Our packing and machine-tending cells still have people lifting parts between racks, machines and boxes all shift.
We want a floor-standing six-axis industrial robot arm to take over this work, for our own cells and those we build for customers.

1. Volume: 300 robots a year.
2. Payload: 10 kg at the tool face, gripper included, over the whole working range.
3. Reach: 1,420 mm from the base's vertical axis to the wrist centre.
4. Speed: at least 150°/s on the base, shoulder and elbow axes, and at least 240°/s on the three wrist axes.
5. Turning: at least 300° about the base, so that one robot serves stations all round it.
6. Repeatability: ±0.1 mm at the tool.
7. Floor: it bolts to our existing floor plates, which have four M16 threads on a 290 mm square.
8. Tool: grippers fit a standard face, ISO 9409-1-40-4-M6.
9. Mass: at most 180 kg, ready to lift with the cell hoist.
10. Supply: the control cabinet stands apart and runs on 220 V AC. Its cables must unplug at the robot, and it must be impossible to swap them.
11. Gripper services: 24 V DC at 2 A and twelve signal lines, brought up the arm to plug-in points.
12. Runaway: if the control fails at full speed with full load, the base, shoulder and elbow must still be brought to rest at the end of their travel, without relying on electronics.
13. Power cuts: the arm holds its load where it stands, and afterwards works on without finding its positions again.
14. Surroundings: indoors, with dust and occasional splashes, but no water jets.

## Design

**What full reach asks of the shoulder**

The hard case is the arm held level with 10 kg on the tool face. I set the shoulder 155 mm forward of the base axis, make the lower arm 614 mm, and put the wrist centre 640 mm along and 130 mm above the elbow. That reaches 155 + 614 + √(640² + 130²) = 1,422 mm. The tool face lies 140 mm beyond the wrist centre, so the load hangs 1,407 mm from the shoulder and asks 10 × 9.81 × 1.407 = 138 N m. The links add about 267 N m by my mass estimate, so J2 must hold 405 N m.

A 40E cycloidal reducer of 121:1 is rated at 412 N m. Its 1.5 kW motor gives 4.77 × 121 = 577 N m before losses, so the reducer sets the limit. To reach 174°/s (3.04 rad/s) in 0.5 s, the stretched arm and rotor, about 55.8 kg m², ask 55.8 × 3.04 / 0.5 = 339 N m more. That makes 744 N m against a peak of 1,029.

With so little to spare, the lower arm's material is settled. In ductile iron with the same walls it would take J2 over its rating. It is therefore A356 aluminium, and so are the elbow, forearm and wrist body. Base and turret don't load J2, so they are ductile iron, which is more than twice as stiff. The two wrist covers are moulded in ABS. Cast in A356 they would weigh 0.57 kg more, some 1.1 m from the shoulder. That is 0.57 × 9.81 × 1.1 = 6 N m, and with about 5 N m for the harness J2 would see 416 N m, over its rating.

I considered a forked lower arm with a bearing on each side. The J2 motor ends 52 + 233 = 285 mm from the arm's plane, and the second leg would have to pass outside it or turn on a large bearing round it. A one-sided arm on the reducer's own main bearings avoids that, and its hollow box section carries the cables.

**The other axes**

J1 has the same motor. Its 24-tooth pinion drives a 72-tooth gear on a hollow 32.54:1 reducer, 97.6:1 in all, which gives 372 N m rated and 980 peak. The stretched arm has about 60 kg m² about J1, so a 0.5 s ramp to 199°/s (3.47 rad/s) asks some 416 N m, plus the rotor's share. J3 holds 148 N m by estimate, against 167 rated, with a 1 kW motor and a 20E reducer.

J4 and J5 each have a 200 W motor, a 24:36 toothed belt and a hollow 50:1 strain-wave unit, which give 33 N m rated at the joint. The load, 140 mm from either axis at worst, asks 98 × 0.14 = 13.7 N m, to which the wrist adds a few. J6 has 11 N m, enough for 10 kg held 110 mm off its axis.

For J6 the choice is a motor back in the forearm, with a shaft and bevel pair through J5, or a 100 W motor inside the wrist body. The motor weighs 0.6 kg and costs J2 less than 8 N m. The bevel pair would need shimming, and bearings and grease of its own. The motor goes in the wrist.

Starting J1, J2 and J3 together with the load 100 mm out tilts J4 with an estimated 330 N m, and its unit's bearing takes 258. A 120 × 136 × 8 ball bearing in the elbow's nose, 65 mm further forward, takes 30 to 40% of that by estimate. The unit keeps up to 235, too near 258 to count until the sharing is worked out from both bearings' stiffness and play.

At 1,560 mm from the base axis, ±0.1 mm is only 0.004°. Every plain gear and belt stage therefore stands before a reduction of at least 32:1, which divides its play.

**Cables through turning joints**

A J1 motor on the base axis would push the harness outside, to wrap round the drum. With the motor set 96 mm back, the harness rises through the middle inside a steel guard tube with an acetal liner. Two sleeved loops carry it past J2 and J3. The wrist's leads pass through the bore of J4's unit, and J6's go on through the hollow trunnion of J5. Torsion cable takes 360° per metre: J1 twists 170° over 0.96 m (177°/m), J5 130° over 0.72 m (181°/m), and J4 190° over 0.57 m (333°/m), which is the tightest.

The cabinet plugs into two connectors of different sizes, 16B for power and 10B for signals, so they can't be swapped. Two M12 sockets at the elbow serve the gripper. The motors have holding brakes and absolute encoders, and a 3.6 V battery behind a hatch in the base keeps their turn counts.

**When the control fails**

At full speed the stretched arm brings ½ × 60 × 3.47² = 361 J to J1's stop. A soft 20 mm steel peg stands free in a slot, folds when the turret's dog strikes it, and is renewed: its block is unscrewed from the base, and the peg driven out from below.

J2 brings ½ × 55.8 × 3.04² = 258 J forward, and gravity makes it about 300. A Ø40 rubber buffer at the front stop's place would reach 111 mm from the arm's plane, into the path of the arm's inner face at 105. So a Ø28 buffer sits on a plunger, held out by an aluminium crush tube. Folding at an estimated mean of 16.6 kN over 20 mm, the tube takes 332 J. At the rear there is room for a solid Ø40 × 40 buffer. J3 has two 20 mm buffers on a lug of the arm.

**Making 300 a year**

The big links are hollow, with rooms that a rigid die could not leave. Cored sand castings suit them, with 1° of draft or more and about 3 mm of stock on most machined faces. Both hubs of the lower arm are milled in one clamping, which keeps J2 and J3 parallel. The support arm is milled from plate, brackets and lids are laser-cut sheet, the wrist covers are moulded, both in one shape, and gears are hobbed and case-hardened. Motors, reducers, belts, bearings and connectors are bought. The reducers are ordered with the carrier threads and dowel holes that I drill to, and their supplier must confirm that pattern.

**Assembly and service**

Wrist, forearm, elbow and turret are built up on the bench. The turret is lowered onto the base and screwed from below, and the guard tube is pushed up through it. The lower arm is screwed on from inside its shoulder hub, the elbow from inside the other. The main harness goes in last, with the clamps, the lids and the base's bottom cover opened for it. The J5 and J6 leads unplug behind the elbow cover, J5's also under the forearm's right cover and J6's under the wrist lid, so worn leads come out, two to a plug, with the motors in place.

**Checked against the brief**

- Volume: the processes suit 300 a year; not costed.
- Payload: narrowly inside as a continuous hold at full stretch. The harness adds about 5 N m, so J2 sees 405 + 5 = 410 N m of 412. That is 2 N m inside, on estimated masses, so the links must be weighed before this counts as met. J3 is within its rating. A load centred 100 mm beyond the face must stay at 9.4 kg at full stretch, with the harness counted.
- Reach: met, 1,422 mm against 1,420.
- Speed: met by gearing. The slowest main axis makes 174°/s against 150 and the slowest wrist axis 272°/s against 240, with all motors under their 5,000 rpm.
- Turning: met, 340° against 300.
- Repeatability: to be tested. The 0.2 mm of play drawn between J1's gears alone makes 0.2 / 72 / 32.54 × 1,560 = 0.13 mm at the tool, of 0.2 allowed. The reducers' lost motion must first be had from their maker and added.
- Floor and tool faces: met, with four 18 mm holes on a 290 mm square, and four M6 on a 40 mm circle round a 25 mm pilot.
- Mass: met by estimate. The links add up to 152.9 kg, and I specify 160 kg against 180. Three M10 threads take lifting eyes.
- Supply and gripper services: met at the robot, where each M12 socket has eight poles of 2 A, for 24 V, 0 V and six lines; the cabinet is a separate design.
- Runaway: missed. Without the drive's push, J1 and the front of J2 are to be tested. Bent at 10 to 13 kN, 41 mm up and through 47° (0.82 rad), the peg takes 336 to 437 J, against 361 plus the rotor's share. The tube's 332 J covers J2's 300 only if the drive no longer pushes. A failed control may not keep to the reducers' peaks: at its driver's peak of 22 A instead of the rated 7.5, each motor gives 14 N m. The tube stands 127 mm from the shoulder's axis, and the peg, bent over 41 × 0.82 = 34 mm, 205 mm from the base's. Before losses, that adds 14 × 121 × 20 / 127 = 267 J at the tube, 567 in all, and 14 × 97.6 × 34 / 205 = 227 J at the peg, 588 in all before the rotor's share. So the tube needs a thicker wall and the peg a larger diameter, with their seats and the dogs worked out for the higher force. Sample pegs and tubes must be crushed, and the J2 reducer inspected after any such crash. The rear J2 buffer is reckoned at 270 J and may meet 334, as the level arm's weight adds 410 × 24 / 130 = 76 J to the 258. A longer one won't do: squeezed by 60%, or 24 mm, it resists with 270 / 24 = 11 kN on average, while the drive, 130 mm from the axis, pushes with 14 × 121 / 130 = 13 kN. A crush tube for 334 + 13 × 24 = 646 J must replace it. J3 is missed: the payload alone brings ½ × 10 × (0.793 × 3.47)² = 38 J, and at the rear buffer's energy per volume a J3 buffer takes 32 J. At 17 A instead of 5.5 its motor gives 9.8 N m, which pushes with 9.8 × 121 / 87 = 14 kN at the buffers, 87 mm from the axis; rubber that fits there resists with 32 / 12 = 2.7 kN on average. So J3 needs crush tubes too, worked out for the whole forearm and the drive's push, which may cost some travel. The model that follows has none of these stops yet, which holds up its release.
- Power cuts: position is kept while the battery lasts; its 2.4 Ah must still be set against the encoders' current. Holding is to be tested; J2's brake must hold 410 / 121 = 3.4 N m at the motor.
- Surroundings: the lids and the connector plate have gaskets, and the cable tower and the base's bottom cover have drains. The base's deck needs one too, since splashes can enter by the 2 mm gap under the turret; then to be tested.

Two more weak spots remain. The upper harness loop bends to a radius of about 62 mm at J3's limit, so I order the trunk cables for flexing at 55 mm, and for twisting in bends of 45 mm in the base and cable tower. For the 14 mm trunk that is only three to four diameters, which its maker must confirm. The thick places in the castings may hold shrinkage, so I have the first ones radiographed.

design.py (build123d, millimetres) builds the pieces and their assembly, and ends with product, the parts list, where each made piece names the folder of its shop programs. Its other words: bodies: what moves as one, the first standing still; joins: how the copies of a body hold; joints: a tree, each at 0 in the pose drawn; couples: gears, screws, belts and cables; cables: drawn only; order: each copy with the way it comes from, and how far; show: about six seconds of the product at work; stands: false if it is held, hung or bolted down; mounted: what a wall, door or bench holds; carries: the load of its use; yearly: how many are made in a year; spec: the ratings, loads, sizes and flows of such a product; drives: what moves each axis; tools: tool points with their payload. Part 1 of 5:

FILE: design.py
"""Six-axis floor robot: 10 kg payload, 1,420 mm reach."""

import math
from bisect import bisect
from collections import namedtuple
from functools import cache
from itertools import accumulate

from build123d import *


# Axes. The arm's plane is x = 0, and it reaches toward -y.
J2_Y, J2_Z = -155, 433  # shoulder offset and height
ARM_L = 614  # J2 to J3
J4_Z = 130  # J3 to the forearm's axis
FOREARM_L = 640  # J3 to the wrist centre, along the forearm
WRIST_L = 140  # wrist centre to the tool face
J1_POSE, J2_POSE, J3_POSE, J5_POSE = 90, -40, 44, 86  # degrees from home; forward and down are positive
J2_RANGE, J3_RANGE, OVERRUN = (-80, 145), (-145, 75), 2  # the controller's limits; dogs and buffers meet so many degrees beyond them

DRAFT = 1  # degrees at least, on all castings
BLEND = 5  # radius where cast walls meet; bosses, pads and the ends of cored rooms are drawn without it
STOCK = 3  # on cast faces that are machined
LEAD = 0.8  # lead-in of seats
EDGE = 0.5  # chamfer of turned pieces
PLAY = 0.04  # a spigot is so much smaller than its seat
RUN = 0.1  # play of parts that turn in bought units
TIGHT = 0.02  # interference of the bearing ring that turns under its load; the ball bearings of J1 and J5 have C3 clearance
SLIDE = 0.01  # play of each bearing's other ring, so that it keeps its own clearance
PITCH = {3: 0.5, 4: 0.7, 5: 0.8, 6: 1, 8: 1.25, 10: 1.5, 12: 1.75}
CLEAR = {3: 3.4, 4: 4.5, 5: 5.5, 6: 6.6, 8: 9, 10: 11, 12: 13.5, 16: 18}
HEAD = {3: 5.5, 4: 7, 5: 8.5, 6: 10, 8: 13, 10: 16, 12: 18}  # ISO 4762
WASHER = {4: (4.3, 9, 0.8), 5: (5.3, 10, 1), 6: (6.4, 12, 1.6), 10: (10.5, 20, 2), 12: (13, 24, 2.5)}  # ISO 7089
SPRING_WASHER = {5: (5.1, 9.2, 1.2), 6: (6.1, 11.8, 1.6)}  # DIN 127 B, pressed flat
SINK = {3: 6, 4: 8, 5: 10, 6: 11, 8: 15, 10: 18, 12: 20, 16: 32}
CORD, FINE_CORD = 2, 1  # of O-rings; each is squeezed by a quarter
PILOT_LEAD = 0.3  # lead-in under an O-ring
FLOAT = 0.5  # gap behind the sliding ring, where a bearing only guides and a reducer locates
GASKET_T = 1  # NBR sheet
NOTCH_W, NOTCH_L, NOTCH_DEPTH = 3, 16, 1.5  # zero notches: at home the two of an axis are in line

# Servo motors, each with brake and absolute encoder. stator, brake, length: where these end behind the flange face.
Motor = namedtuple("Motor", "frame pcd screw flange spigot nose shaft reach key key_l tip stator brake length cap cap_corner cord")
MOTOR_110 = Motor(110, 130, 8, 14, 95, 5, 19, 40, 6, 20, 6, 163, 194, 233, 94, 26, CORD)  # J1 and J2
MOTOR_80 = Motor(80, 90, 6, 8, 70, 3, 19, 35, 6, 20, 5, 135, 157, 204, 80, 0, FINE_CORD)  # J3
MOTOR_60 = Motor(60, 70, 5, 7, 50, 3, 14, 30, 5, 16, 0, 60, 88, 108, 60, 0, 0)  # J4 and J5
MOTOR_40 = Motor(40, 46, 4, 5, 30, 2.5, 8, 25, 3, 10, 3, 58, 89, 104, 40, 0, FINE_CORD)  # J6
PLUG_W, PLUG_H, PLUG_AXIS, PLUG_D, PLUG_L = 20, 33, 22, 18, 70  # right-angle motor connector
SMALL_PLUG = (8, 14, 10)
MAIN_PLUGS, ELBOW_PLUGS = [(148, 16), (216, -7)], [(121, -10), (190, 12)]  # behind the flange, beside the axis
KEY_SEAT = {3: (1.8, 1.4), 5: (3, 2.3), 6: (3.5, 2.8)}  # DIN 6885: depth in the shaft and in the hub

# Two-stage cycloidal reducers. Along z from the flange's seat: the spigot goes into the housing, nose and output stand out.
# A carrier has three threads, "step" degrees apart, in each of the posts between its cranks, and a dowel hole at (radius, angle).
# The reducers are ordered with this pattern, which the parts list spells out
Cycloid = namedtuple("Cycloid", "od flange pcd count screw body spigot nose output hub hub_pcd hub_screw bore seal posts step dowel")
CYCLOID_1 = Cycloid(222, 24, 204, 8, 8, 182, 12, 50, 55, 150, 120, 10, 66, 100, (0, 120, 240), 24, (60, 42))  # hollow, size 50C
CYCLOID_2 = Cycloid(190, 18, 175, 16, 8, 160, 27, 34, 39, 128, 96, 12, 30, 34, (90, 270), 36, (32, 72))  # size 40E
CYCLOID_3 = Cycloid(145, 18, 133, 16, 6, 124, 12, 36, 41, 96, 70, 10, 22, 26, (90, 270), 40, (23, 70))  # size 20E
HUB_RECESS = 3  # a carrier sits so deep in its link
GREASE_PCD, GREASE_WAYS, GREASE_WAY_D, GREASE_ROOM = 92, 4, 8, (110, 9)  # through the J1 carrier: from inside its O-ring to a room round the input's flange
# A diamond pin's round half is pressed in flush. Its head is "play" smaller, and bears on two lands only, which lie across the line to the fit that centres the piece.
DiamondPin = namedtuple("DiamondPin", "d length play land")
DIAMOND_FLANK = 30  # degrees by which the head falls away from each land
DIAMOND_PRESS = 0.02  # the round half is ground to r6, for a hole reamed to H7
DOWEL_D, DOWEL_L = 8, 16  # clocks each carrier
CARRIER_PIN = DiamondPin(DOWEL_D, DOWEL_L, 0.03, 1.6)
CYCLOID_PINS, CYCLOID_1_RATIO = 40, 32.54

# Gears. Input gears: z runs along the motor's shaft from its flange face; the shaft ends at the bore's floor.
Gear = namedtuple("Gear", "module teeth shift")
Pinion = namedtuple("Pinion", "gear motor hub start hub_end neck teeth_from end screw screw_l sunk bevel", defaults=(0,))
PINION_1 = Pinion(Gear(2, 24, 0), MOTOR_110, 34, 8, 32, 34, 32, 50, 6, 20, 4)
PINION_2 = Pinion(Gear(1.5, 14, 0.3), MOTOR_110, 34, 8, 44, 17, 63, 78, 6, 50, 0)
PINION_3 = Pinion(Gear(1, 14, 0.3), MOTOR_80, 32, 5, 40, 11.5, 53, 65, 5, 40, 0, 6)
CRANK_TEETH, CRANK_FACE, CRANK_GAP, CRANK_D = 42, 10, 1.5, 16  # the reducers' own spur gears
BACKLASH, RELIEF = 0.1, 3
CENTRE_GEAR, CENTRE_FACE, CENTRE_Z = Gear(2, 72, 0), 16, 221
CENTRE_PCD, CENTRE_PILOT, CENTRE_BORE, CENTRE_SHOULDER, SLEEVE_FLANGE = 88, 64, 54, 66, (100, 10)
CENTRE_BEARING, CENTRE_BEARING_Z, CENTRE_BALL, CENTRE_BALLS = (60, 78, 10), 242, 4.5, 28  # 6812
J1_SEAL = (50, 72, 8)

# Strain wave unit of J4 and J5, size 25. Along z from the hub's seat; the input end lies behind it.
WAVE_HUB, WAVE_HUB_PCD, WAVE_RECESS = 85, 75, 4
WAVE_OD, WAVE_PCD, WAVE_COUNT, WAVE_FROM, WAVE_TO, WAVE_PILOT = 110, 102, 12, 11, 28, 90
WAVE_BORE, WAVE_SHAFT, WAVE_END, WAVE_END_L, WAVE_END_PCD = 29, 35, 42, 9, 35.5
WAVE_WALL, WAVE_HOLE, WAVE_RATIO = 13, 54, 50  # the wall that carries it
J4_BEARING, J4_BALL, J4_BALLS, J4_SHOULDER = (120, 136, 8), 4, 52, 124  # in the elbow's nose; it shares the forearm's tilting moment with the unit's own bearing
# It is pressed on the forearm. Its outer ring goes into the nose wet with retaining compound, and sets without play where the unit centres it; warming the nose frees it.
J4_TIGHT, J4_BOND = 0.06, 0.08
# Belt stages, HTD 5M, 9 wide
BELT_PITCH, BELT_W, BELT_LAND, BELT_BACK, BELT_Z = 5, 9, 0.57, 1.2, -19.5
SMALL_TEETH, LARGE_TEETH, J4_BELT_TEETH, J5_BELT_TEETH = 24, 36, 57, 95
GROOVE_DEPTH, GROOVE_R, GROOVE_FLARE, GROOVE_TIP_R = 2.16, 1.56, 7, 0.48  # the 5M groove: depth, root radius, degrees of each flank, tip radius
PULLEY_FACE, PULLEY_HUB, PULLEY_RECESS = 11, 48, (43, 6)
BELT_TOOTH = [(1.5, 0), (1.35, 1), (0.7, 1.85)]  # half a tooth: along the belt, depth
PLATE_L, PLATE_W, PLATE_T, SLOT_X, SLOT_Y, SLOT_TRAVEL = 64, 88, 5, 16, 37, 4  # motor plate

# Base
DRUM_R, DRUM_H, DRUM_WALL = 168, 215, 10
FOOT_W, FOOT_H, FOOT_RELIEF, FOOT_PAD, FOOT_BOLTS = 360, 17, 4, 107, 290
FOOT_PINS = [(-163, -124), (-116, -164), (163, 124), (116, 164)]
DECK_Z, DECK_T, DECK_SEAT = 150, 12, 134  # the floor that carries J1
BOX_END, BOX_W, BOX_LOW, BOX_TOP, BOX_WALL = 275, 220, 16, 156, 8  # connector housing
PORT_W, PORT_H, PANEL_W, PANEL_H, PANEL_T = 176, 92, 206, 126, 4
# Heavy-duty connectors of two sizes, so that neither plug fits the other's socket. They stand upright, with room between their levers.
Socket = namedtuple("Socket", "at length holes cut")
POWER_SOCKET, SIGNAL_SOCKET = SOCKETS = Socket((0, 0), 113, (32, 103), (35, 82)), Socket((-66, 0), 93, (32, 83), (35, 60))  # sizes 16B and 10B
SOCKET_W, SOCKET_H, SOCKET_LEVER_W = 43, 29, 57
HATCH_AT, HATCH_W, HATCH_T, HATCH_WINDOW_W = (61, 0), 56, 3, 46  # carries battery and board
BOARD_AT, BOARD_SIZE, BOARD_HOLES, BOARD_T, BOARD_POST = (0, 20), (42, 46), (34, 38), 1.6, 8
BATTERY_PLUG, ENCODER_PLUG = (-8, 16), (0, -12)  # on the board
PACK_AT, PACK_SIZE, PACK_HOLES = (0, -25), (42, 32, 17), 35
FLOOR_D, FLOOR_T, FLOOR_Z, FLOOR_PCD, FLOOR_OPENING, FLOOR_DRAIN = 300, 2, 7, 286, 270, 6  # bottom cover
BLOCK_X, BLOCK_L, BLOCK_W, BLOCK_Z, BLOCK_H, BLOCK_TOE, BLOCK_TOE_W, BLOCK_TOE_H = 205, 44, 120, 158, 55, 22, 44, 10  # J1 stop
BLOCK_SPIGOT, BLOCK_SPIGOT_L = 38, 30  # takes the blow into the base
PEG_D, PEG_L, PEG_TOP, PEG_SLOT, PEG_TIGHT, PEG_DRIFT = 20, 90, 240, (24, 110, 37), 0.03, 10
MARK_ANGLE, MARK_Z, MARK_SIZE, MARK_HOLES = -27, 187, (18, 48, 3), 24  # J1 zero mark
EARTH_Z, INNER_EARTH_AT = 192, (20, 73)  # outside, and under the deck
RATING_PLATE_Z = (47, 116)
J1_INLET_Y, J1_INLET_Z, J1_INLET_D = 20, 142, 9  # grease way along a rib under the deck
LUG_W, LUG_T, LUG_END, LUG_TUBE, LUG_BORE, LUG_BARREL = 8.5, 1.7, 15.75, 4.8, 3.1, 7  # ring terminal
BASE_CLAMP_X, BASE_CLAMP_Y, BASE_CLAMP_DROP, BASE_CLAMP_BOSS = 44, -84, 25, 22  # holds the harness under the deck
SLACK_R, SLACK_ANGLES, SLACK_END, SLACK_BEND, RISE_BEND = 142, range(218, 20, -36), 118, 52, 44  # from there it makes one free turn round the base's room
TUBE_D, TUBE_BORE, TUBE_TOP, TUBE_FLANGE, TUBE_FLANGE_T, TUBE_PCD = 50, 42, 272, 78, 5, 65  # J1 guard tube
TUBE_NOSE = (5, 20)  # length and angle of the cone that opens the seal's lip
LINER_BORE, LINER_HEAD, LINER_PROUD, LINER_MOUTHS, LINER_TIGHT = 37, 46, 5, (1.8, 3.8), 0.1  # acetal; it stands out of both ends of the tube

# Turret
DISC_Z, DISC_TOP, SEAT_Z, SEAT_R = 217, 229, 205, 114
STEP_Y, STEP_R, STEP_TOP = -45, 164, 249  # raised rear deck
J1_MOTOR_Y, J1_MOTOR_Z = (CENTRE_GEAR.teeth + PINION_1.gear.teeth) * CENTRE_GEAR.module / 2, 270
TOWER_R, TOWER_BACK, TOWER_TOP, TOWER_WALL, TOWER_FLOOR, BOSS_TOP = 88, 34, 372, 9, 253, 268
TOWER_LID_X, TOWER_LID_Y, TOWER_LID_Z, TOWER_LID_SIZE, TOWER_LID_HOLES, TOWER_OPENING = 10, -6, 374, (128, 76, 3), (116, 64), (104, 54)
SHELF_X, SHELF_Z, SHELF_T = -55, 340, 14  # the tower's left side steps down to a shelf for the rear buffer
DRAIN_D, DRAIN_Y = 8, 12  # at the tower's floor, on the right
J1_VENT_Z = 257  # at the back of the motor's pad
EYE_R, EYE_ANGLES, EYE_X, EYE_SEAT = 138, (45, 135), -2, 26  # threads for three lifting eyes M10, DIN 580: on the rear deck and on the shoulder
UPRIGHT = (-53, 14)  # its two sides
WINDOW_X, WINDOW_W, WINDOW_Z, WINDOW_H = -21, 37, 281, 92
SLIT_Y, SLIT_Z, SLIT_W, SLIT_H, SLIT_R = -35, 283, 36, 44, 10  # lets out the J1 and J2 motor cables
# Both of the tower's cable holes have a rubber grommet in a milled seat; a screwed keeper squeezes it against the seat's shoulder and round the cables.
GROMMET_T, GROMMET_DEPTH, GROMMET_SQUEEZE, GROMMET_CUT, KEEPER_T, SEAT_WALL = 8, 7, 0.3, 0.4, 2, 13
SLIT_X, SLIT_SEAT, SLIT_WINDOW, SLIT_SCREWS = 69, (32, 26, 5), (26, 20, 4), 34
SLIT_CABLES = [(9, (6, -3.5)), (6, (6, 5.5)), (9, (-6, -3.5)), (6, (-6, 5.5))]  # J1 power and encoder, J2 power and encoder: diameter and place
EXIT_X, EXIT_SEAT, EXIT_D, EXIT_KEEPER, EXIT_SCREWS = -89, 42, 34, (70, 48, 10), 56  # the harness's hole
TRUNKS = [(14, 7), (12, -7)]  # power and signal: diameter, and place beside the harness's middle
SHOULDER_R, SHOULDER_SEAT, SHOULDER_SIDE, J2_MOTOR_X, MOTOR_PAD = 105, -53, 12, 52, 113
J2_ROOM_END = -8  # of the gear room
PLUG_X, PLUG_ANGLE = -22, 26  # grease inlet, above the front
J1_DOG_W, J1_DOG_R, J1_DOG_TOP, J1_DOG_ROOT, J1_DOG_BLEND = 26, 214, 233, 32, 14
BUFFER_X, BUFFER_Y, BUFFER_Z, BUFFER_SIZE = -91, -96, 306, (28, 10)  # y is the tube's seat
BUFFER_FOOT_T, J2_BUFFER_FLOOR = 6, 2  # the screw's head lies below the steel foot's face
CRUSH_BORE, CRUSH_L, CRUSH_NOSE, CRUSH_SEAT = 24.5, 35, (14, 3), 27  # length and angle of the thin end's cone; only that end enters the seat
PLUNGER_D, PLUNGER_HEAD, PLUNGER_SPIGOT, PLUNGER_GUIDE, PLUNGER_END_PLAY, PLUNGER_TAIL = 18, 5, 2, 24, 0.3, 2
CIRCLIP_T, CIRCLIP_BORE, CIRCLIP_GROOVE, CIRCLIP_W, CIRCLIP_LUG, CIRCLIP_GAP, CIRCLIP_HOLE = 1.2, 16.5, (17, 1.3), 2.4, (4, 3.9), 3.6, 2  # DIN 471
POST_RIB_X, POST_RIB_BACK, POST_RELIEF = -77, -58, (16, 66, 6)  # the post's back is milled for the circlip
# J2 rear stop: the loaded arm brings 210 J, and its weight 60 more, which squeeze the solid buffer by some 60 percent with 35 kN
BACK_BUFFER_X, BACK_BUFFER_Y, BACK_BUFFER, BACK_STUD = -81, -25, (40, 40), 8
POINTER_Z, POINTER_SIZE, POINTER_X, POINTER_HOLES = 535, (72, 14, 4), -66, (-45, -35)
CLAMP_X, CLAMP_Y, CLAMP_PAD, CLAMP_SIZE, CLAMP_HOLES = -126, -10, 253, (30, 70, 38), 52
CLAMP_PLATE, CLAMP_PLATE_AT, CLAMP_PLATE_SCREWS = (56, 92, 5), (-132, -14), [(-150, -34), (-116, -53)]
SLEEVE_D, COLLAR_D, COLLAR_T, COLLAR_BORE, COLLAR_PCD, COLLAR_GAP = 35, 72, 16, 38, 54, 20

# Lower arm: z runs from J2 to J3, and -y is its front.
ARM_R2, ARM_R3, ARM_WAIST_R, ARM_WALL, ARM_PARTING = 95, 70, 2000, 6, -130
ARM_OUTER = [(-133, -100), (-206, 100), (-206, 495), (-156, 690)]  # (x, z) of the outer side
ARM_INNER = [(-121, 690), (-121, 470), (-105, 110), (-109, -100)]
ARM_OPENINGS = (102, 480)  # the outer wall lies between these
ARM_ARCH_R, ARM_ARCH_T = 50, 10  # it ends in an arch at each, and thickens along the upper one
ARM_HUB2, ARM_HUB2_R, ARM_SEAT2 = -89, 93, -108
ARM_HUB3, ARM_HUB3_R, ARM_SEAT3 = -118, 60, -134
ARM_DOG_R, ARM_DOG = 123, 26  # an arched rib: its front end is the front dog, and its rear end backs the rear dog
ARM_TIE_X, ARM_TIE_Z, ARM_TIE_W = -136, 120, 28  # a rib inside ties both dogs to the side walls
ARM_EARTH_Z, ARM_EARTH_FLAT = 68, (34, 20)  # in the J2 hub
STOP_R, STOP_ANGLE, STOP_W, STOP_TOP = 87, 30, 20, -96  # J3 stop: a lug with a solid buffer on each end
STOP_X, STOP_BUFFER, STOP_PLATE_T, STOP_STUD, STOP_STUD_L = -107, (20, 20), 2, 6, 12
PAD_X, PAD_Z, PAD_SIZE, PAD_HOLES = -213, (135, 447), (52, 48), 24  # harness brackets
PAD_POCKET, PAD_POCKET_Y = (12, 36, 5), 14  # each pad is cored from inside, on both sides of its threads
CLIP_ALONG, CLIP_OUT, CLIP_ANGLE = 78, 16, 35  # where the harness passes each bracket
CLIP_W, CLIP_T, CLIP_LINER, CLIP_HX, CLIP_END = 15, 1, 1.8, 20.5, 28  # P-clip
SLEEVE_TAIL, BAND_FROM_CLIP, BAND_BORE, BAND_W, BAND_T, BAND_LOCK = 56, 17, 34.5, 9, 0.7, (20, 11, 9)  # the sleeves run on into the arm, each tied by a hose clamp
LEAD_CLIP_D, LEAD_CLIP_W, LEAD_CLIP_T, LEAD_CLIP_HX, LEAD_CLIP_END = 15, 12, 1.4, 15.5, 21.5  # nylon P-clip for the wrist's leads
INLINE_L = 44  # a mated pair of in-line connectors, as thick as the clip's bore
EAR_T, EAR_BEND = 5, 6.5
EAR_FOOT, EAR = 16, [(-24, -1), (24, -1), (24, 12), (84, 12, 3), (84, 38, 3), (44, 38, 6), (-24, 18, 3)]  # (along, out)

# Elbow: J3 is its origin.
ELBOW_SEAT, ELBOW_R, ELBOW_NECK_R, J3_MOTOR_X = -80, 78, 61, -3
ELBOW_FRONT, ELBOW_SHOULDER, ELBOW_BACK, ELBOW_WALL, NOSE_R = -195, -104, 44, 5, 76
CROWN_X, CROWN_Z, CROWN_R = 36, 220, 24  # over the J4 motor
J3_MOTOR_WALL, J3_MOTOR_BOSS, J4_SEAT = 12, (18, 24), -107  # a boss stands behind each of the motor's threads
J4_FLOOR, J4_BOSS, J4_BOSS_D, NOSE_WALL = -99, -96.5, 92, 4.5  # the cast floor lies 5 beyond the J4 motor's shaft and pulley
ENTRY_X, ENTRY_Y, ENTRY_Z, ENTRY_D = -84, -25, 137, 38  # harness entry
ENTRY_SCREW_X, ENTRY_SCREW_SEAT = 28, 10  # the screws across the entry clamp's parting
ELBOW_POST_Y, ELBOW_POST_Z = 8, 66  # carries the two connectors of the wrist's leads
SIDE_X, SIDE_PAD = 82, (-78, 28, 100, 145)  # pad on the right: y from, y to, z from, z to
GLANDS, GLAND_D, GLAND_L, GLAND_HOLES = [(-61, 126), (11, 126)], 25, 26, 10  # split glands for two leads each; the plugs pass their threads
TOOL_BRACKET_AT, TOOL_BRACKET_FOOT, TOOL_BRACKET_UPRIGHT, TOOL_BRACKET_HOLES = (-21, 113), 11, 16, [(0, -7), (0, 7)]
TOOL_BRACKET_T, TOOL_BRACKET_BEND = 3, 3
TOOL_BRACKET, TOOL_SOCKETS, TOOL_SOCKET_HOLE = [(-14, -1), (36, -1), (36, 67, 4), (-14, 67, 4)], [(18, 30), (18, 54)], 16.2  # (along, out)
DOG_R, DOG_W, DOG_TOP = 88, 22, -117  # J3 stop: a cast-on sector, whose ends cover the arm's two buffers
J3_FACING_D = 190  # off centre, so that it clears the dog
LID_H, LID_WALL = 16, 3.5
LID_BOSS, LID_BOSS_L = 10, 20  # round each of the cover's threads

# Forearm: the wrist centre is its origin
FORK_R, FORK_LEFT, FORK_BOSS, FORK_RIGHT, FORK_THROAT, FORK_END, FORK_WALL = 54, -86, -69, 54, 112, 295, 4.5
NECK_R, NECK_FROM, ROOT_R, ROOT_T = 42, 350, 56, 16
LIP_R, LIP_T, LIP_GAP, FLARE_L = 73, 5, 2, 36  # the neck flares to a lip that covers the J4 bearing
SUPPORT_T, COVER_H, COVER_WALL, COVER_EDGE, COVER_CORNER = 12, 20, 3.5, 10, 24
COVER_HOLE_R = 47
TRUNNION_FLANGE, TRUNNION_FLANGE_T, TRUNNION_PCD, TRUNNION_SEAT, TRUNNION_NECK, TRUNNION_BORE = 54, 4, 42, 30, 28, 21
BUSH_BORE, BUSH_HEAD, BUSH_PROUD, BUSH_MOUTHS = 18, 27, 1.5, (3, 1)  # acetal; it lines the trunnion and stands out of both its ends
J5_BEARING, J5_RACE = (25, 37, 7), 28.8  # 6805, sealed
SERVICE_WINDOW, FORK_RELIEF, SERVICE_W = (128, 272), (199, 232), 60  # under both covers: y from and to
PRONG_POCKET, PRONG_POCKET_W, PRONG_POCKET_DEPTH = (48, 116), 72, 8  # in both prongs: y from and to
GUARD_D, GUARD_BORE, GUARD_HEAD, GUARD_HEAD_L, GUARD_L = 27, 22, 42, 6, 69
FORK_POST_X, FORK_POST_Y = 16, 250  # clip for the wrist's leads
NECK_COIL_D, NECK_COIL_PITCH, J6_LEAD_BEND = 52, 92, 25  # their slack turns in the neck, and the least radius of the J6 leads where they flex
PRONG_SPOT_X, PRONG_SPOT_ANGLE, PRONG_SPOT_D = -80, 145, 6

# Wrist body: -z runs to the tool.
BODY_W, BODY_R, BODY_TOP, BODY_CORNER, BODY_WALL = 90, 56, 62, 22, 5
NECK_W, NECK_TOP, RING_D, RING_TOP, RING_Z, THROAT_D = 84, -36, 104, -83, -98, 70
BODY_EDGE, NECK_BORE = 4, 76
WRIST_LID_Y, WRIST_LID_Z, WRIST_LID_SIZE, WRIST_LID_HOLES, WRIST_OPENING = 58, 11, (68, 64, 2), (58, 54), (52, 46, 8)  # at the back, over the J6 motor's plugs
WRIST_CLIP_AT, WRIST_POST_W = (-4, 39, 22), 12  # holds the J6 leads just above the plugs
WRIST_CLIP_D, WRIST_CLIP_W, WRIST_CLIP_T, WRIST_CLIP_HX, WRIST_CLIP_END = 10, 10, 1.2, 13, 18  # nylon P-clip
ADAPTER_D, ADAPTER_T, ADAPTER_SPIGOT, ADAPTER_PCD = 94, 13, 9, 82
J6_OD, J6_T, J6_PCD, J6_SPIGOT, J6_SPIGOT_L, J6_OUT, J6_PILOT, J6_RATIO = 79, 14, 68, 48, 6, 15, 20, 50  # strain wave unit, size 17
J6_PILOT_L, J6_OUTPUT_RING = 3, 16
TOOL_DOWEL = DiamondPin(4, 10, 0.02, 1)  # clocks the tool flange
TOOL_D, TOOL_PCD, TOOL_PILOT, TOOL_PILOT_L, TOOL_PIN = 50, 40, 25, 6, 6  # ISO 9409-1-40-4-M6

X, Y, Z = Vector(1, 0, 0), Vector(0, 1, 0), Vector(0, 0, 1)
UP, DOWN = (Align.CENTER, Align.CENTER, Align.MIN), (Align.CENTER, Align.CENTER, Align.MAX)


# ---------------------------------------------------------------- features

def facing(origin, normal, across=None):
    """A plane that looks along normal. Its x is the product's x, or y where it looks along x."""
    return Plane(origin=origin, x_dir=across or (Y if abs(normal.X) > 0.99 else X), z_dir=normal)


def polar(r, angle):
    return r * math.cos(math.radians(angle)), r * math.sin(math.radians(angle))


def ring(pcd, count, first=0):
    return [polar(pcd / 2, first + 360 * k / count) for k in range(count)]


def corners(w, h):
    return [(i * w / 2, j * h / 2) for i in (-1, 1) for j in (-1, 1)]


def about(centre, points):
    return [(centre[0] + u, centre[1] + v) for u, v in points]


def outline(plane, points):
    """A closed outline; a third number rounds that corner."""
    area = sum(a[0] * b[1] - a[1] * b[0] for a, b in zip(points, points[1:] + points[:1]))
    with BuildSketch(plane) as shape:
        Polygon(*[p[:2] for p in (points if area > 0 else points[::-1])], align=None)
        for p in points:
            if len(p) > 2 and p[2]:
                fillet(shape.vertices().sort_by_distance((*p[:2], 0))[0], p[2])
    return shape.sketch


def panel(plane, u0, u1, v0, v1, r=0):
    return outline(plane, [(u0, v0, r), (u1, v0, r), (u1, v1, r), (u0, v1, r)])


def centred(w, h, r, at=(0, 0), plane=Plane.XY):
    return panel(plane, at[0] - w / 2, at[0] + w / 2, at[1] - h / 2, at[1] + h / 2, r)


def disc(plane, d, at=(0, 0)):
    with BuildSketch(plane) as shape:
        with Locations(at):
            Circle(d / 2)
    return shape.sketch


def sector(plane, r, w, within):
    """What an outline takes of a ring, w wide on the radius r, with rounded corners."""
    with BuildSketch(plane) as shape:
        Circle(r + w / 2)
        Circle(r - w / 2, mode=Mode.SUBTRACT)
        add(outline(Plane.XY, within), mode=Mode.INTERSECT)
        fillet(shape.vertices(), 2)
    return shape.sketch


def oval(plane, w, h, fullness):
    """A circle at a fullness of 2 and squarer above. Its halves lean in from the plane's x, the parting."""
    swell, lean = lambda v: math.copysign(abs(v) ** (2 / fullness), v), math.tan(math.radians(1.5 * DRAFT)) * h / 2
    fine = [Vector((w / 2 - lean * swell(s)) * swell(c), h / 2 * swell(s)) for c, s in ring(2, 720)[1:360]]
    fine = [Vector(w / 2, 0), *fine, Vector(-w / 2, 0)]
    run = [0, *accumulate((b - a).length for a, b in zip(fine, fine[1:]))]
    marks = [(bisect(run, s := run[-1] * k / 16) - 1, s) for k in range(1, 16)]
    half = [fine[0], *(fine[i] + (fine[i + 1] - fine[i]) * ((s - run[i]) / (run[i + 1] - run[i])) for i, s in marks), fine[-1]]
    with BuildSketch(plane) as shape:
        with BuildLine():
            for way in (1, -1):
                Spline([p * way for p in half], tangents=[(-way * lean, way * h / 2), (-way * lean, -way * h / 2)])
        make_face()
    return shape.sketch


def drafted(shape, plane, low, high):
    """An outline on the parting plane, drawn out to both sides with the castings' draft."""
    with BuildPart() as block:
        if low:
            extrude(shape, amount=-low, dir=plane.z_dir, taper=DRAFT)
            mirror(about=plane, mode=Mode.REPLACE)
        if high:
            extrude(shape, amount=high, dir=plane.z_dir, taper=DRAFT)
    return block.part


def rod(plane, d, low, high, at=(0, 0)):
    with BuildPart() as bar:
        extrude(disc(plane.offset(low), d, at), amount=high - low)
    return bar.part


def spun(plane, points):
    """A body of revolution about the plane's z, from (radius, height) corners."""
    with BuildPart() as body:
        revolve(outline(Plane(plane.origin, plane.x_dir, -plane.y_dir), points), axis=Axis(plane.origin, plane.z_dir))
    return body.part


def stepped(steps, inside=False):
    """The (radius, height) corners of a stepped shaft or bore (d, from, to), its outer edges chamfered."""
    way, points = -1 if inside else 1, []
    for k, (d, z0, z1) in enumerate(steps):
        r = d / 2
        proud = lambda n: d and (not 0 <= n < len(steps) or way * (d - steps[n][0]) > 4 * EDGE)
        points += [(r - way * EDGE, z0), (r, z0 + EDGE)] if proud(k - 1) else [(r, z0)]
        points += [(r, z1 - EDGE), (r - way * EDGE, z1)] if proud(k + 1) else [(r, z1)]
    return points


Turned = namedtuple("Turned", "outside inside neck relief bevel nose mouths", defaults=(None, None, 0, None, None))


def nose_drop(shape):
    return shape.nose[0] * math.tan(math.radians(shape.nose[1]))


def outer_profile(shape):
    """The outside's corners; a nose is a long cone in place of the last chamfer."""
    across, _, end = shape.outside[-1]
    points = stepped(shape.outside)
    return points[:-2] + [(across / 2, end - shape.nose[0]), (across / 2 - nose_drop(shape), end)] if shape.nose else points


def inner_profile(shape):
    """The bore's corners; mouths are the radii of a plain bore's two ends, in place of chamfers."""
    across, *ends = shape.inside[0]
    return [(across / 2, z, r) for z, r in zip(ends, shape.mouths)] if shape.mouths else stepped(shape.inside, True)


def turned(shape):
    with BuildPart() as body:
        add(spun(Plane.XY, outer_profile(shape) + inner_profile(shape)[::-1]))
        if shape.neck:
            revolve(panel(Plane.XZ, shape.neck[0] / 2, shape.neck[0] * 2, *shape.neck[1:]), Axis.Z, mode=Mode.SUBTRACT)
        if shape.bevel:
            r, z = shape.outside[0][0] / 2, shape.outside[0][2]
            revolve(outline(Plane.XZ, [(r - shape.bevel, z), (r, z - shape.bevel), (r, z)]), Axis.Z, mode=Mode.SUBTRACT)
        if shape.relief:
            add(rod(Plane.XY, *shape.relief), mode=Mode.SUBTRACT)
    return body.part


# A set of like holes on a face. kind: drill, blind, mark, tap (depth is the thread's), ream, pocket,
# bore (one that fits), seat (the same with its lead-in) or lead (a lead-in alone).
# sink: diameter and depth of a counterbore; over: metal above the face; cored: the hole that is there before.
Holes = namedtuple("Holes", "name face points d depth kind sink over cored pitch", defaults=("drill", None, 0, 0, None))
# A machined face: all metal up to "over" above it goes, within w x h with corners of radius r. keep: a round island that stays.
Facing = namedtuple("Facing", "name face w h r over cored keep", defaults=(0, 0))
MIDDLE = [(0, 0)]
DRILL_POINT = {"blind": 0.18, "ream": 0.18, "mark": 0.3}  # times the diameter


def tapped(name, face, points, d, depth, **more):
    return Holes(name, face, points, d, depth, "tap", **more)


def cleared(name, face, points, screw, depth, sunk=None, over=0):
    return Holes(name, face, points, CLEAR[screw], depth, "drill", sunk is not None and (SINK[screw], sunk), over)


def round_face(name, face, d, over, cored=0, keep=0):
    return Facing(name, face, d, d, d / 2, over, cored, keep)


def zero_notch(joint, at, normal, along):
    """A short milled slot in the surface at this point."""
    return Facing(f"{joint} zero notch", facing(Vector(at) - normal * NOTCH_DEPTH, normal, along), NOTCH_L, NOTCH_W, NOTCH_W / 2, NOTCH_DEPTH + 1)


def spots(holes, lift=0):
    """Where the screws of these holes bear, or "lift" above it."""
    return [holes.face.location * Pos(u, v, lift - (holes.sink[1] if holes.sink else 0)) for u, v in holes.points]


def tap_drill(holes):
    """Diameter and depth of the hole under a thread."""
    pitch = holes.pitch or PITCH[holes.d]
    return round(holes.d - pitch + 0.001, 1), holes.depth + math.ceil(2 * pitch + 0.5)


def cutters(cut):
    if isinstance(cut, Facing):
        with BuildPart() as room:
            with BuildSketch(cut.face):
                if cut.w == cut.h == 2 * cut.r:
                    Circle(cut.r)
                elif cut.h == 2 * cut.r:
                    SlotOverall(cut.w, cut.h)
                else:
                    add(panel(Plane.XY, -cut.w / 2, cut.w / 2, -cut.h / 2, cut.h / 2, cut.r))
                if cut.keep:
                    Circle(cut.keep / 2, mode=Mode.SUBTRACT)
            extrude(amount=cut.over)
        return [room.part]
    r, top = cut.d / 2, cut.over
    side = [(r, top), (r, -cut.depth), (0, -cut.depth)]
    if cut.kind == "tap":
        core, deep = tap_drill(cut)
        side[2:] = [(core / 2, -cut.depth), (core / 2, -deep), (0, -deep - 0.18 * core)]
    if cut.kind in DRILL_POINT:
        side[1:] = [(r, -cut.depth), (0, -cut.depth - DRILL_POINT[cut.kind] * cut.d)]
    if cut.kind == "seat":
        side[:1] = [*([(r + LEAD, top)] if top else []), (r + LEAD, 0), (r, -LEAD)]
    if cut.kind == "lead":
        side[:1] = [(r + cut.depth, 0)]
    if cut.sink:
        side[:1] = [(cut.sink[0] / 2, top), (cut.sink[0] / 2, -cut.sink[1]), (r, -cut.sink[1])]
    tool = spun(Plane.XY, [(0, top), *side])
    return [cut.face.location * Pos(u, v) * tool for u, v in cut.points]


def machine(cuts):
    """Takes faces and holes off the part that is being built."""
    for cut in cuts:
        add(cutters(cut), mode=Mode.SUBTRACT)


def threads(holes):
    """The tapped holes of a bought unit, for the parts list."""
    return [{"male": False, "d": holes.d, "pitch": PITCH[holes.d], "from": list(p.position), "to": list((p * Pos(0, 0, -holes.depth)).position)} for p in spots(holes)]


def tip_d(gear):
    return gear.module * (gear.teeth + 2 + 2 * gear.shift)


def gear_outline(plane, gear, over=0):
    """Involute teeth of 20 degrees, one of them along x."""
    m, z, pressure = gear.module, gear.teeth, math.radians(20)
    base, tip, root = m * z / 2 * math.cos(pressure), tip_d(gear) / 2 + over, m * (z / 2 - 1.25 + gear.shift)
    involute = lambda r: math.tan(a := math.acos(min(base / r, 1))) - a
    half = lambda r: math.degrees((math.pi / 2 + 2 * gear.shift * math.tan(pressure) - BACKLASH / m) / z + involute(m * z / 2) - involute(r))
    low = max(base, root + 0.3 * m)
    flank = [low, (low + tip) / 2, tip]
    foot = min(half(low) + math.degrees(0.2 * m / root), 170 / z)
    with BuildSketch(plane) as teeth:
        with BuildLine():
            for k in range(z):
                at = lambda r, angle: polar(r, 360 * k / z + angle)
                Line(at(root, -foot), at(low, -half(low)))
                ThreePointArc(*[at(r, -half(r)) for r in flank])
                Line(at(tip, -half(tip)), at(tip, half(tip)))
                ThreePointArc(*[at(r, half(r)) for r in flank[::-1]])
                Polyline(at(low, half(low)), at(root, foot), at(root, 360 / z - foot))
        make_face()
    return teeth.sketch


def pitch_r(teeth):
    return teeth * BELT_PITCH / (2 * math.pi)


def belt_centres(teeth):
    spare, step = (teeth - (SMALL_TEETH + LARGE_TEETH) / 2) * BELT_PITCH, pitch_r(LARGE_TEETH) - pitch_r(SMALL_TEETH)
    return (spare + math.sqrt(spare ** 2 - 8 * step ** 2)) / 4


J4_CENTRES, J5_CENTRES = belt_centres(J4_BELT_TEETH), belt_centres(J5_BELT_TEETH)
PULLEY_FROM_MOTOR = MOTOR_60.reach - PULLEY_FACE / 2 - 1  # the belt's middle, from the motor's flange
SLOTS = corners(2 * SLOT_X, 2 * SLOT_Y)


def case_points(unit):
    return ring(unit.pcd, unit.count, 180 / unit.count)


def hub_points(unit):
    return [polar(unit.hub_pcd / 2, post + k * unit.step) for post in unit.posts for k in (-1, 0, 1)]


def dowel_points(unit):
    return [polar(*unit.dowel)]


def ring_step(name, face, bore, cord, cored=0):
    """The room of an O-ring of this bore, under the face that is screwed down on it."""
    return Holes(f"{name} O-ring step", face, MIDDLE, bore + 2.6 * cord, 0.75 * cord, "pocket", cored=cored)


def spigot_bore(name, face, d, cord, cored, wall=0, depth=0):
    """O-ring step, lead-in and bore for a spigot. Through a wall it is bored from behind, in line with the reducer's seat."""
    step = face.offset(-0.75 * cord)
    return [ring_step(name, face, d, cord, cored), Holes(f"{name} pilot", step, MIDDLE, d, PILOT_LEAD, "lead"),
            Holes(f"{name} pilot", flipped(face.offset(-wall)) if wall else step, MIDDLE, d, wall or depth, "bore", cored=cored)]


def motor_seat(name, face, motor, cored, wall=0):
    """Pilot and threads for a motor on a grease room."""
    return [*spigot_bore(name, face, motor.spigot, motor.cord, cored, wall, motor.nose - 0.5), tapped(f"{name} threads", face, ring(motor.pcd, 4, 45), motor.screw, 14)]


def carrier_seat(name, face, unit, cored):
    """Recess, O-ring step and dowel hole for a cycloidal reducer's carrier, whose output face lies on this plane."""
    return [Holes(f"{name} carrier recess", face.offset(HUB_RECESS), MIDDLE, unit.hub, HUB_RECESS, "seat", cored=cored), ring_step(f"{name} carrier", face, unit.seal, CORD, cored),
            Holes(f"{name} dowel hole", face, dowel_points(unit), DOWEL_D, DOWEL_L / 2 + 1.5, "ream")]


def grease_port(name, face, depth, over):
    """For a taper plug M10 x 1."""
    return tapped(name, face, MIDDLE, 10, depth, sink=(16, 0), over=over, pitch=1)


def eye_thread(at):
    return tapped("lifting eye thread", facing(at, Z), MIDDLE, 10, 19, sink=(EYE_SEAT, 0), over=STOCK + 2)


def flipped(plane):
    return Plane(plane.origin, plane.x_dir, -plane.z_dir)


# ---------------------------------------------------------------- base

def on_drum(angle, z):
    return Plane((*polar(DRUM_R, angle), z), (*polar(1, angle + 90), 0), (*polar(1, angle), 0))


J1_UNIT = facing((0, 0, SEAT_Z), -Z)
BOX_Z = (BOX_LOW + BOX_TOP) / 2
PANEL_FACE = facing((BOX_END, 0, BOX_Z), X)
PANEL_SCREWS = [*corners(PANEL_W - 16, PANEL_H - 16), *((SIGNAL_SOCKET.at[0] / 2, way * (PANEL_H / 2 - 8)) for way in (1, -1))]
HATCH_SCREWS = [(0, way * (PANEL_H / 2 - 8)) for way in (-1, 1)]
CLAMP_SCREWS = [(0, way * CLAMP_HOLES / 2) for way in (-1, 1)]

BLOCK_SCREWS = [(BLOCK_L / 2 + BLOCK_TOE / 2, y) for y in (-BLOCK_TOE_W / 4, BLOCK_TOE_W / 4)]
MARK_FACE = on_drum(MARK_ANGLE, MARK_Z)
UNDER_DECK = facing((0, 0, DECK_SEAT), -Z)

FLOOR_HOLES = cleared("floor bolt holes", facing((0, 0, FOOT_H - 3), Z), corners(FOOT_BOLTS, FOOT_BOLTS), 16, FOOT_H - 3, 0, over=4)
J1_CARRIER_HOLES = cleared("J1 carrier screw holes", UNDER_DECK, hub_points(CYCLOID_1), CYCLOID_1.hub_screw, DECK_Z - DECK_SEAT)
TUBE_THREADS = tapped("guard tube threads", UNDER_DECK, ring(TUBE_PCD, 4, 45), 5, 9)
FLOOR_THREADS = tapped("bottom cover threads", facing((0, 0, FLOOR_Z), -Z), ring(FLOOR_PCD, 6, 30), 4, 8)
PANEL_THREADS = tapped("connector plate threads", PANEL_FACE, PANEL_SCREWS + about(HATCH_AT, HATCH_SCREWS), 5, 9)
BLOCK_THREADS = tapped("stop block threads", facing((BLOCK_X, 0, BLOCK_Z), Z), BLOCK_SCREWS, 8, 13)
MARK_THREADS = tapped("zero mark threads", MARK_FACE, [(0, -MARK_HOLES / 2), (0, MARK_HOLES / 2)], 5, 9)
EARTH_THREAD = tapped("earth thread", facing((1 - DRUM_R, 0, EARTH_Z), -X), MIDDLE, 6, 10, sink=(15, 0), over=2)
INNER_EARTH_THREAD = tapped("inner earth thread", UNDER_DECK, [INNER_EARTH_AT], 5, 10)
BASE_CLAMP_THREADS = tapped("harness clamp threads", UNDER_DECK, about((BASE_CLAMP_X, -BASE_CLAMP_Y), CLAMP_SCREWS), 6, 10, sink=(15, 0), over=STOCK + 1)
RATING_PLATE_THREADS = tapped("rating plate threads", facing((-DRUM_R, 0, 0), -X), [(0, -z) for z in RATING_PLATE_Z], 3, 6)
# J1's grease goes in under the carrier, rises through the reducer and the centre gear's room, and leaves at the turret's vent
J1_INLET = grease_port("J1 grease inlet", facing((3.5 - DRUM_R, J1_INLET_Y, J1_INLET_Z), -X), 10, 4)
J1_RISER_X = -round(math.sqrt((GREASE_PCD / 2) ** 2 - J1_INLET_Y ** 2))
J1_GREASE_WAY = Holes("J1 grease way", J1_INLET.face, MIDDLE, J1_INLET_D, J1_RISER_X - J1_INLET.face.origin.X + 2, "blind")
J1_RISER = Holes("J1 grease riser", facing((J1_RISER_X, J1_INLET_Y, DECK_Z), Z), MIDDLE, 6, DECK_Z - J1_INLET_Z, "blind")
BASE_CUTS = [
    Facing("foot", facing((0, 0, 0), -Z), FOOT_W + 20, FOOT_W + 20, 0, 2 * STOCK + 1),
    Facing("relief across", facing((0, 0, FOOT_RELIEF), -Z), FOOT_W + 20, 2 * FOOT_PAD, 0, FOOT_RELIEF),
    Facing("relief along", facing((0, 0, FOOT_RELIEF), -Z), 2 * FOOT_PAD, FOOT_W + 20, 0, FOOT_RELIEF),
    round_face("bottom cover recess", FLOOR_THREADS.face, FLOOR_D + 2, FLOOR_Z - FOOT_RELIEF, FLOOR_OPENING),
    round_face("screw seat under the deck", UNDER_DECK, CYCLOID_1.hub + 20, STOCK + 1, TUBE_D - 2 * STOCK),
    round_face("drum rim", facing((0, 0, DRUM_H), Z), 2 * DRUM_R + 8, STOCK + 1, 2 * (DRUM_R - DRUM_WALL)),
    round_face("deck boss", facing((0, 0, DECK_Z + HUB_RECESS), Z), CYCLOID_1.body, STOCK + 1, TUBE_D - 2 * STOCK),
    *carrier_seat("J1", flipped(J1_UNIT.offset(CYCLOID_1.output)), CYCLOID_1, TUBE_D - 2 * STOCK),
    *spigot_bore("guard tube", UNDER_DECK, TUBE_D, CORD, TUBE_D - 2 * STOCK, DECK_Z - DECK_SEAT),
    Facing("stop block pad", facing((BLOCK_X + BLOCK_TOE / 2 + 2, 0, BLOCK_Z), Z), BLOCK_L + BLOCK_TOE + 20, BLOCK_W + 24, 8, STOCK + 1),
    Holes("stop block seat", BLOCK_THREADS.face, MIDDLE, BLOCK_SPIGOT, BLOCK_SPIGOT_L + 1, "seat"),
    Facing("connector face", PANEL_FACE, BOX_W + 10, BOX_TOP - BOX_LOW + 10, 0, STOCK + 2),
    Holes("dowel and jack holes", facing((0, 0, FOOT_H), Z), FOOT_PINS, 8, FOOT_H),
    FLOOR_HOLES, J1_CARRIER_HOLES, TUBE_THREADS, FLOOR_THREADS, PANEL_THREADS, BLOCK_THREADS, MARK_THREADS, EARTH_THREAD, INNER_EARTH_THREAD, BASE_CLAMP_THREADS,
    RATING_PLATE_THREADS, J1_INLET, J1_RISER]


@cache
def base_blank():
    """Drum, foot and connector housing, parted through the axis."""
    part = Plane.XZ
    with BuildPart() as housing:
        add(drafted(outline(part, [(0, BOX_LOW - 2), (BOX_END + STOCK + 1, BOX_LOW - 2), (BOX_END + STOCK + 1, BOX_TOP + 1), (0, BOX_TOP + 1)]), part, -BOX_W / 2, BOX_W / 2))
        fillet([e for e in housing.edges() if abs(e.center().Y) > BOX_W / 2 - 1 and e.length > 200 and e.center().Z > BOX_Z], 12)
    with BuildPart() as base:
        add(spun(Plane.XY, [(0, 8), (DRUM_R + 9, 8), (DRUM_R + 9, FOOT_H - 4), (DRUM_R, FOOT_H - 4, 8.5), (DRUM_R, DRUM_H + STOCK), (0, DRUM_H + STOCK)]))
        with BuildPart() as foot:
            add(drafted(panel(part, -FOOT_W / 2 - 3, FOOT_W / 2 + 3, -2 * STOCK, FOOT_H + 1), part, -FOOT_W / 2, FOOT_W / 2))
            fillet([e for e in foot.edges() if abs(e.center().Y) > FOOT_W / 2 - 1 and e.length < 50], 8)
        add(housing.part)
        fillet([e for e in base.edges(Select.NEW) if e.bounding_box().min.Z > FOOT_H + 10], BLEND)
        add(drafted(panel(part, BLOCK_X - BLOCK_L / 2 - 2, BLOCK_X + BLOCK_L / 2 + BLOCK_TOE + 2, BOX_TOP - 4, BLOCK_Z + STOCK), part, -BLOCK_W / 2 - 4, BLOCK_W / 2 + 4))
    return base.part


@cache
def base_core():
    """The rooms over and under the deck, and the connector housing's."""
    inner, boss, hole = DRUM_R - DRUM_WALL, CYCLOID_1.hub / 2, TUBE_D / 2 - STOCK
    with BuildPart() as room:
        extrude(panel(Plane.YZ.offset(inner - 40), BOX_WALL - BOX_W / 2, BOX_W / 2 - BOX_WALL, BOX_LOW + BOX_WALL, DECK_Z - DECK_T - 2, 10), amount=60)
        extrude(panel(Plane.YZ.offset(DRUM_R + 4), BOX_WALL - BOX_W / 2, BOX_W / 2 - BOX_WALL, BOX_LOW + BOX_WALL, BOX_TOP - BOX_WALL - 1, 10), amount=BOX_END - DRUM_R - 19)
        extrude(panel(Plane.XY.offset(BOX_TOP - 18), BLOCK_X + 22, BOX_END, -BLOCK_TOE_W / 2, BLOCK_TOE_W / 2, 6), amount=20, mode=Mode.SUBTRACT)
        add(rod(Plane.XY, BLOCK_SPIGOT + 20, BLOCK_Z - BLOCK_SPIGOT_L - 8, BOX_TOP, (BLOCK_X, 0)), mode=Mode.SUBTRACT)  # boss for the stop block's spigot
        extrude(panel(PANEL_FACE.offset(-20), -PORT_W / 2, PORT_W / 2, -PORT_H / 2, PORT_H / 2, 4), amount=60)
        add(spun(Plane.XY, [(0, -40), (FLOOR_OPENING / 2, -40), (FLOOR_OPENING / 2, FOOT_H + 2), (inner, FOOT_H + 2, 8), (inner, DECK_Z - DECK_T, BLEND),
                            (boss + 12, DECK_Z - DECK_T, BLEND), (boss + 3, DECK_SEAT - STOCK), (hole, DECK_SEAT - STOCK), (hole, DECK_Z + HUB_RECESS + STOCK),
                            (boss + 9, DECK_Z + HUB_RECESS + STOCK), (boss + 14, DECK_Z, BLEND), (inner, DECK_Z, BLEND), (inner, DRUM_H + 40), (0, DRUM_H + 40)]))
        extrude(panel(Plane.YZ.offset(-DRUM_R), J1_INLET_Y - 10, J1_INLET_Y + 10, DECK_SEAT - 2, DECK_Z - 2, 4), amount=DRUM_R - boss + 5, mode=Mode.SUBTRACT)  # rib for the grease way
        add(rod(Plane.XY, BASE_CLAMP_BOSS, DECK_SEAT - STOCK, DECK_Z + STOCK, (BASE_CLAMP_X, BASE_CLAMP_Y - CLAMP_HOLES / 2)), mode=Mode.SUBTRACT)  # boss for the clamp's outer screw
    return room.part


def make_base():
    with BuildPart() as base:
        add(base_blank())
        add(base_core(), mode=Mode.SUBTRACT)
        machine([*BASE_CUTS, J1_GREASE_WAY])
    return base.part


# ---------------------------------------------------------------- turret

J2_UNIT = facing((SHOULDER_SEAT, J2_Y, J2_Z), -X)
J1_MOTOR_FACE, J2_MOTOR_FACE = facing((0, J1_MOTOR_Y, J1_MOTOR_Z), Z), facing((J2_MOTOR_X, J2_Y, J2_Z), X)
CLAMP_Z = CLAMP_PAD + CLAMP_PLATE[2] + CLAMP_SIZE[2]
CLAMP_POINTS = about((CLAMP_X, CLAMP_Y), CLAMP_SCREWS)
GREASE_WAY = Vector(0, *polar(1, 180 - PLUG_ANGLE))
SEAL_Z = CENTRE_BEARING_Z + CENTRE_BEARING[2] + 1
GEAR_ROOM_D, GEAR_ROOM_Z = tip_d(CENTRE_GEAR) + 8, CENTRE_BEARING_Z - 1
SLIT_FACE, EXIT_FACE = facing((SLIT_X, SLIT_Y, SLIT_Z), X), facing((EXIT_X, CLAMP_Y, CLAMP_Z), -X)

J1_CASE_THREADS = tapped("J1 case threads", J1_UNIT, case_points(CYCLOID_1), CYCLOID_1.screw, 14)
J2_CASE_THREADS = tapped("J2 case threads", J2_UNIT, case_points(CYCLOID_2), CYCLOID_2.screw, 15)
CLAMP_THREADS = tapped("clamp threads", facing((0, 0, CLAMP_PAD), Z), CLAMP_POINTS + CLAMP_PLATE_SCREWS, 6, 12)
PLUNGER_BORE = Holes("plunger guide", facing((BUFFER_X, BUFFER_Y, BUFFER_Z), -Y), MIDDLE, PLUNGER_D, PLUNGER_GUIDE, "ream")
BACK_BUFFER_THREAD = tapped("rear buffer thread", facing((BACK_BUFFER_X, BACK_BUFFER_Y, SHELF_Z), Z), MIDDLE, BACK_STUD, STOP_STUD_L + 2)
TOWER_LID_THREADS = tapped("lid threads", facing((TOWER_LID_X, TOWER_LID_Y, TOWER_LID_Z), Z), corners(*TOWER_LID_HOLES), 4, 7.5)
EYE_THREADS = [eye_thread(at) for at in (*((*polar(EYE_R, angle), STEP_TOP - STOCK - 1) for angle in EYE_ANGLES), (EYE_X, J2_Y, POINTER_Z))]
POINTER_THREADS = tapped("pointer threads", facing((0, J2_Y, POINTER_Z), Z), [(x, 0) for x in POINTER_HOLES], 4, 8)
J2_INLET = grease_port("J2 grease inlet", facing(Vector(PLUG_X, J2_Y, J2_Z) + GREASE_WAY * (SHOULDER_R - 1), GREASE_WAY), 10, 2)
J1_WITNESS = Holes("J1 zero point", on_drum(MARK_ANGLE + J1_POSE, (DISC_Z + DISC_TOP) / 2), MIDDLE, 3, 3, "mark")  # over the zero mark at home
J1_VENT = tapped("J1 grease vent", facing((0, J1_MOTOR_Y + MOTOR_PAD / 2, J1_VENT_Z), Y), MIDDLE, 10, MOTOR_PAD / 2 - 28, pitch=1)
TOWER_DRAIN = Holes("tower drain", facing((TOWER_R, DRAIN_Y, TOWER_FLOOR + DRAIN_D / 2 - 0.5), X), MIDDLE, DRAIN_D, 2 * TOWER_WALL, "blind")
SLIT_THREADS = tapped("slit keeper threads", SLIT_FACE, ring(SLIT_SCREWS, 2, 90), 3, 7)
EXIT_THREADS = tapped("harness keeper threads", EXIT_FACE, ring(EXIT_SCREWS, 2), 4, 7.5)
GROMMET_CUTS = [
    Facing("slit", SLIT_FACE, SLIT_W, SLIT_H, SLIT_R, TOWER_R - SLIT_X),
    Facing("slit grommet seat", SLIT_FACE.offset(-GROMMET_DEPTH), *SLIT_SEAT, GROMMET_DEPTH),
    Facing("slit window", SLIT_FACE.offset(-SEAT_WALL - 2), *SLIT_WINDOW, SEAT_WALL + 2 - GROMMET_DEPTH),
    Facing("harness keeper face", EXIT_FACE, EXIT_KEEPER[0] + 10, EXIT_KEEPER[1] + 4, 10, STOCK + 1),
    Holes("harness grommet seat", EXIT_FACE, MIDDLE, EXIT_SEAT, GROMMET_DEPTH, "pocket", cored=EXIT_D - 2 * STOCK),
    Holes("harness hole", EXIT_FACE.offset(-GROMMET_DEPTH), MIDDLE, EXIT_D, SEAT_WALL + 2 - GROMMET_DEPTH, "pocket", cored=EXIT_D - 2 * STOCK),
    SLIT_THREADS, EXIT_THREADS]
CLAMP_SEAT = Facing("clamp pad", facing((*CLAMP_PLATE_AT, CLAMP_PAD), Z), CLAMP_PLATE[0] + 10, CLAMP_PLATE[1] + 14, 0, STOCK + 3)
BACK_BUFFER_SEAT = Facing("rear buffer seat", BACK_BUFFER_THREAD.face, BACK_BUFFER[0] + 8, BACK_BUFFER[0] + 12, 0, STOCK + 1)
TURRET_CUTS = [
    round_face("J1 seat", J1_UNIT, 2 * SEAT_R + 56, 2 * STOCK + 1, CYCLOID_1.body - 2 * STOCK),
    round_face("underside, over the base's rim", facing((0, 0, DISC_Z), -Z), 2 * DRUM_R + 8, 2 * STOCK, keep=2 * SEAT_R + 52),
    Facing("underside of the stop dog", facing((0, -(DRUM_R + J1_DOG_R) / 2, DISC_Z), -Z), J1_DOG_W + 22, J1_DOG_R - DRUM_R + 20, 10, 2 * STOCK),
    Holes("J1 spigot bore", J1_UNIT, MIDDLE, CYCLOID_1.body, CYCLOID_1.spigot + 1, "seat", cored=GEAR_ROOM_D),
    round_face("bearing boss", facing((0, 0, GEAR_ROOM_Z), -Z), CENTRE_BEARING[1] + 22, STOCK + 1, TUBE_D + 6),
    Holes("centre bearing seat", facing((0, 0, GEAR_ROOM_Z), -Z), MIDDLE, CENTRE_BEARING[1] + SLIDE, CENTRE_BEARING[2] + 1 + FLOAT, "seat", cored=TUBE_D + 6),
    Holes("seal seat", facing((0, 0, SEAL_Z - 1 + FLOAT), -Z), MIDDLE, J1_SEAL[1], J1_SEAL[2] + 1 - FLOAT, "seat", cored=TUBE_D + 6),
    Facing("J1 motor face", J1_MOTOR_FACE, MOTOR_PAD + 12, MOTOR_PAD + 4, 10, STOCK + 2),
    *motor_seat("J1 motor", J1_MOTOR_FACE, MOTOR_110, 60),
    round_face("J2 seat", J2_UNIT, 2 * SHOULDER_R + 4, STOCK + 1, CYCLOID_2.body - 2 * STOCK),
    Holes("J2 spigot bore", J2_UNIT, MIDDLE, CYCLOID_2.body, CYCLOID_2.spigot + 1, "seat", cored=CYCLOID_2.body - 2 * STOCK),
    Facing("J2 motor face", J2_MOTOR_FACE, MOTOR_PAD + 10, MOTOR_PAD + 4, 8, STOCK + 1),
    *motor_seat("J2 motor", J2_MOTOR_FACE, MOTOR_110, 84, J2_MOTOR_X - J2_ROOM_END),
    round_face("buffer seat", PLUNGER_BORE.face, CRUSH_SEAT, 3),
    Facing("back of the buffer's post", facing((POST_RIB_X, BUFFER_Y + PLUNGER_GUIDE + POST_RELIEF[0] / 2, BUFFER_Z), -X), *POST_RELIEF, BUFFER_SIZE[0] + 2 * STOCK),
    Facing("lid seat", TOWER_LID_THREADS.face, TOWER_LID_SIZE[0] + 8, TOWER_LID_SIZE[1] + 8, 10, STOCK + 1),
    Facing("pointer flat", facing((-44, J2_Y, POINTER_Z), Z), 32, POINTER_SIZE[1] + 4, 4, 5),
    Holes("J2 grease way", J2_INLET.face, MIDDLE, 6, 30),
    J1_CASE_THREADS, J2_CASE_THREADS, CLAMP_THREADS, PLUNGER_BORE, BACK_BUFFER_THREAD, TOWER_LID_THREADS, *EYE_THREADS, POINTER_THREADS, J2_INLET, *GROMMET_CUTS]
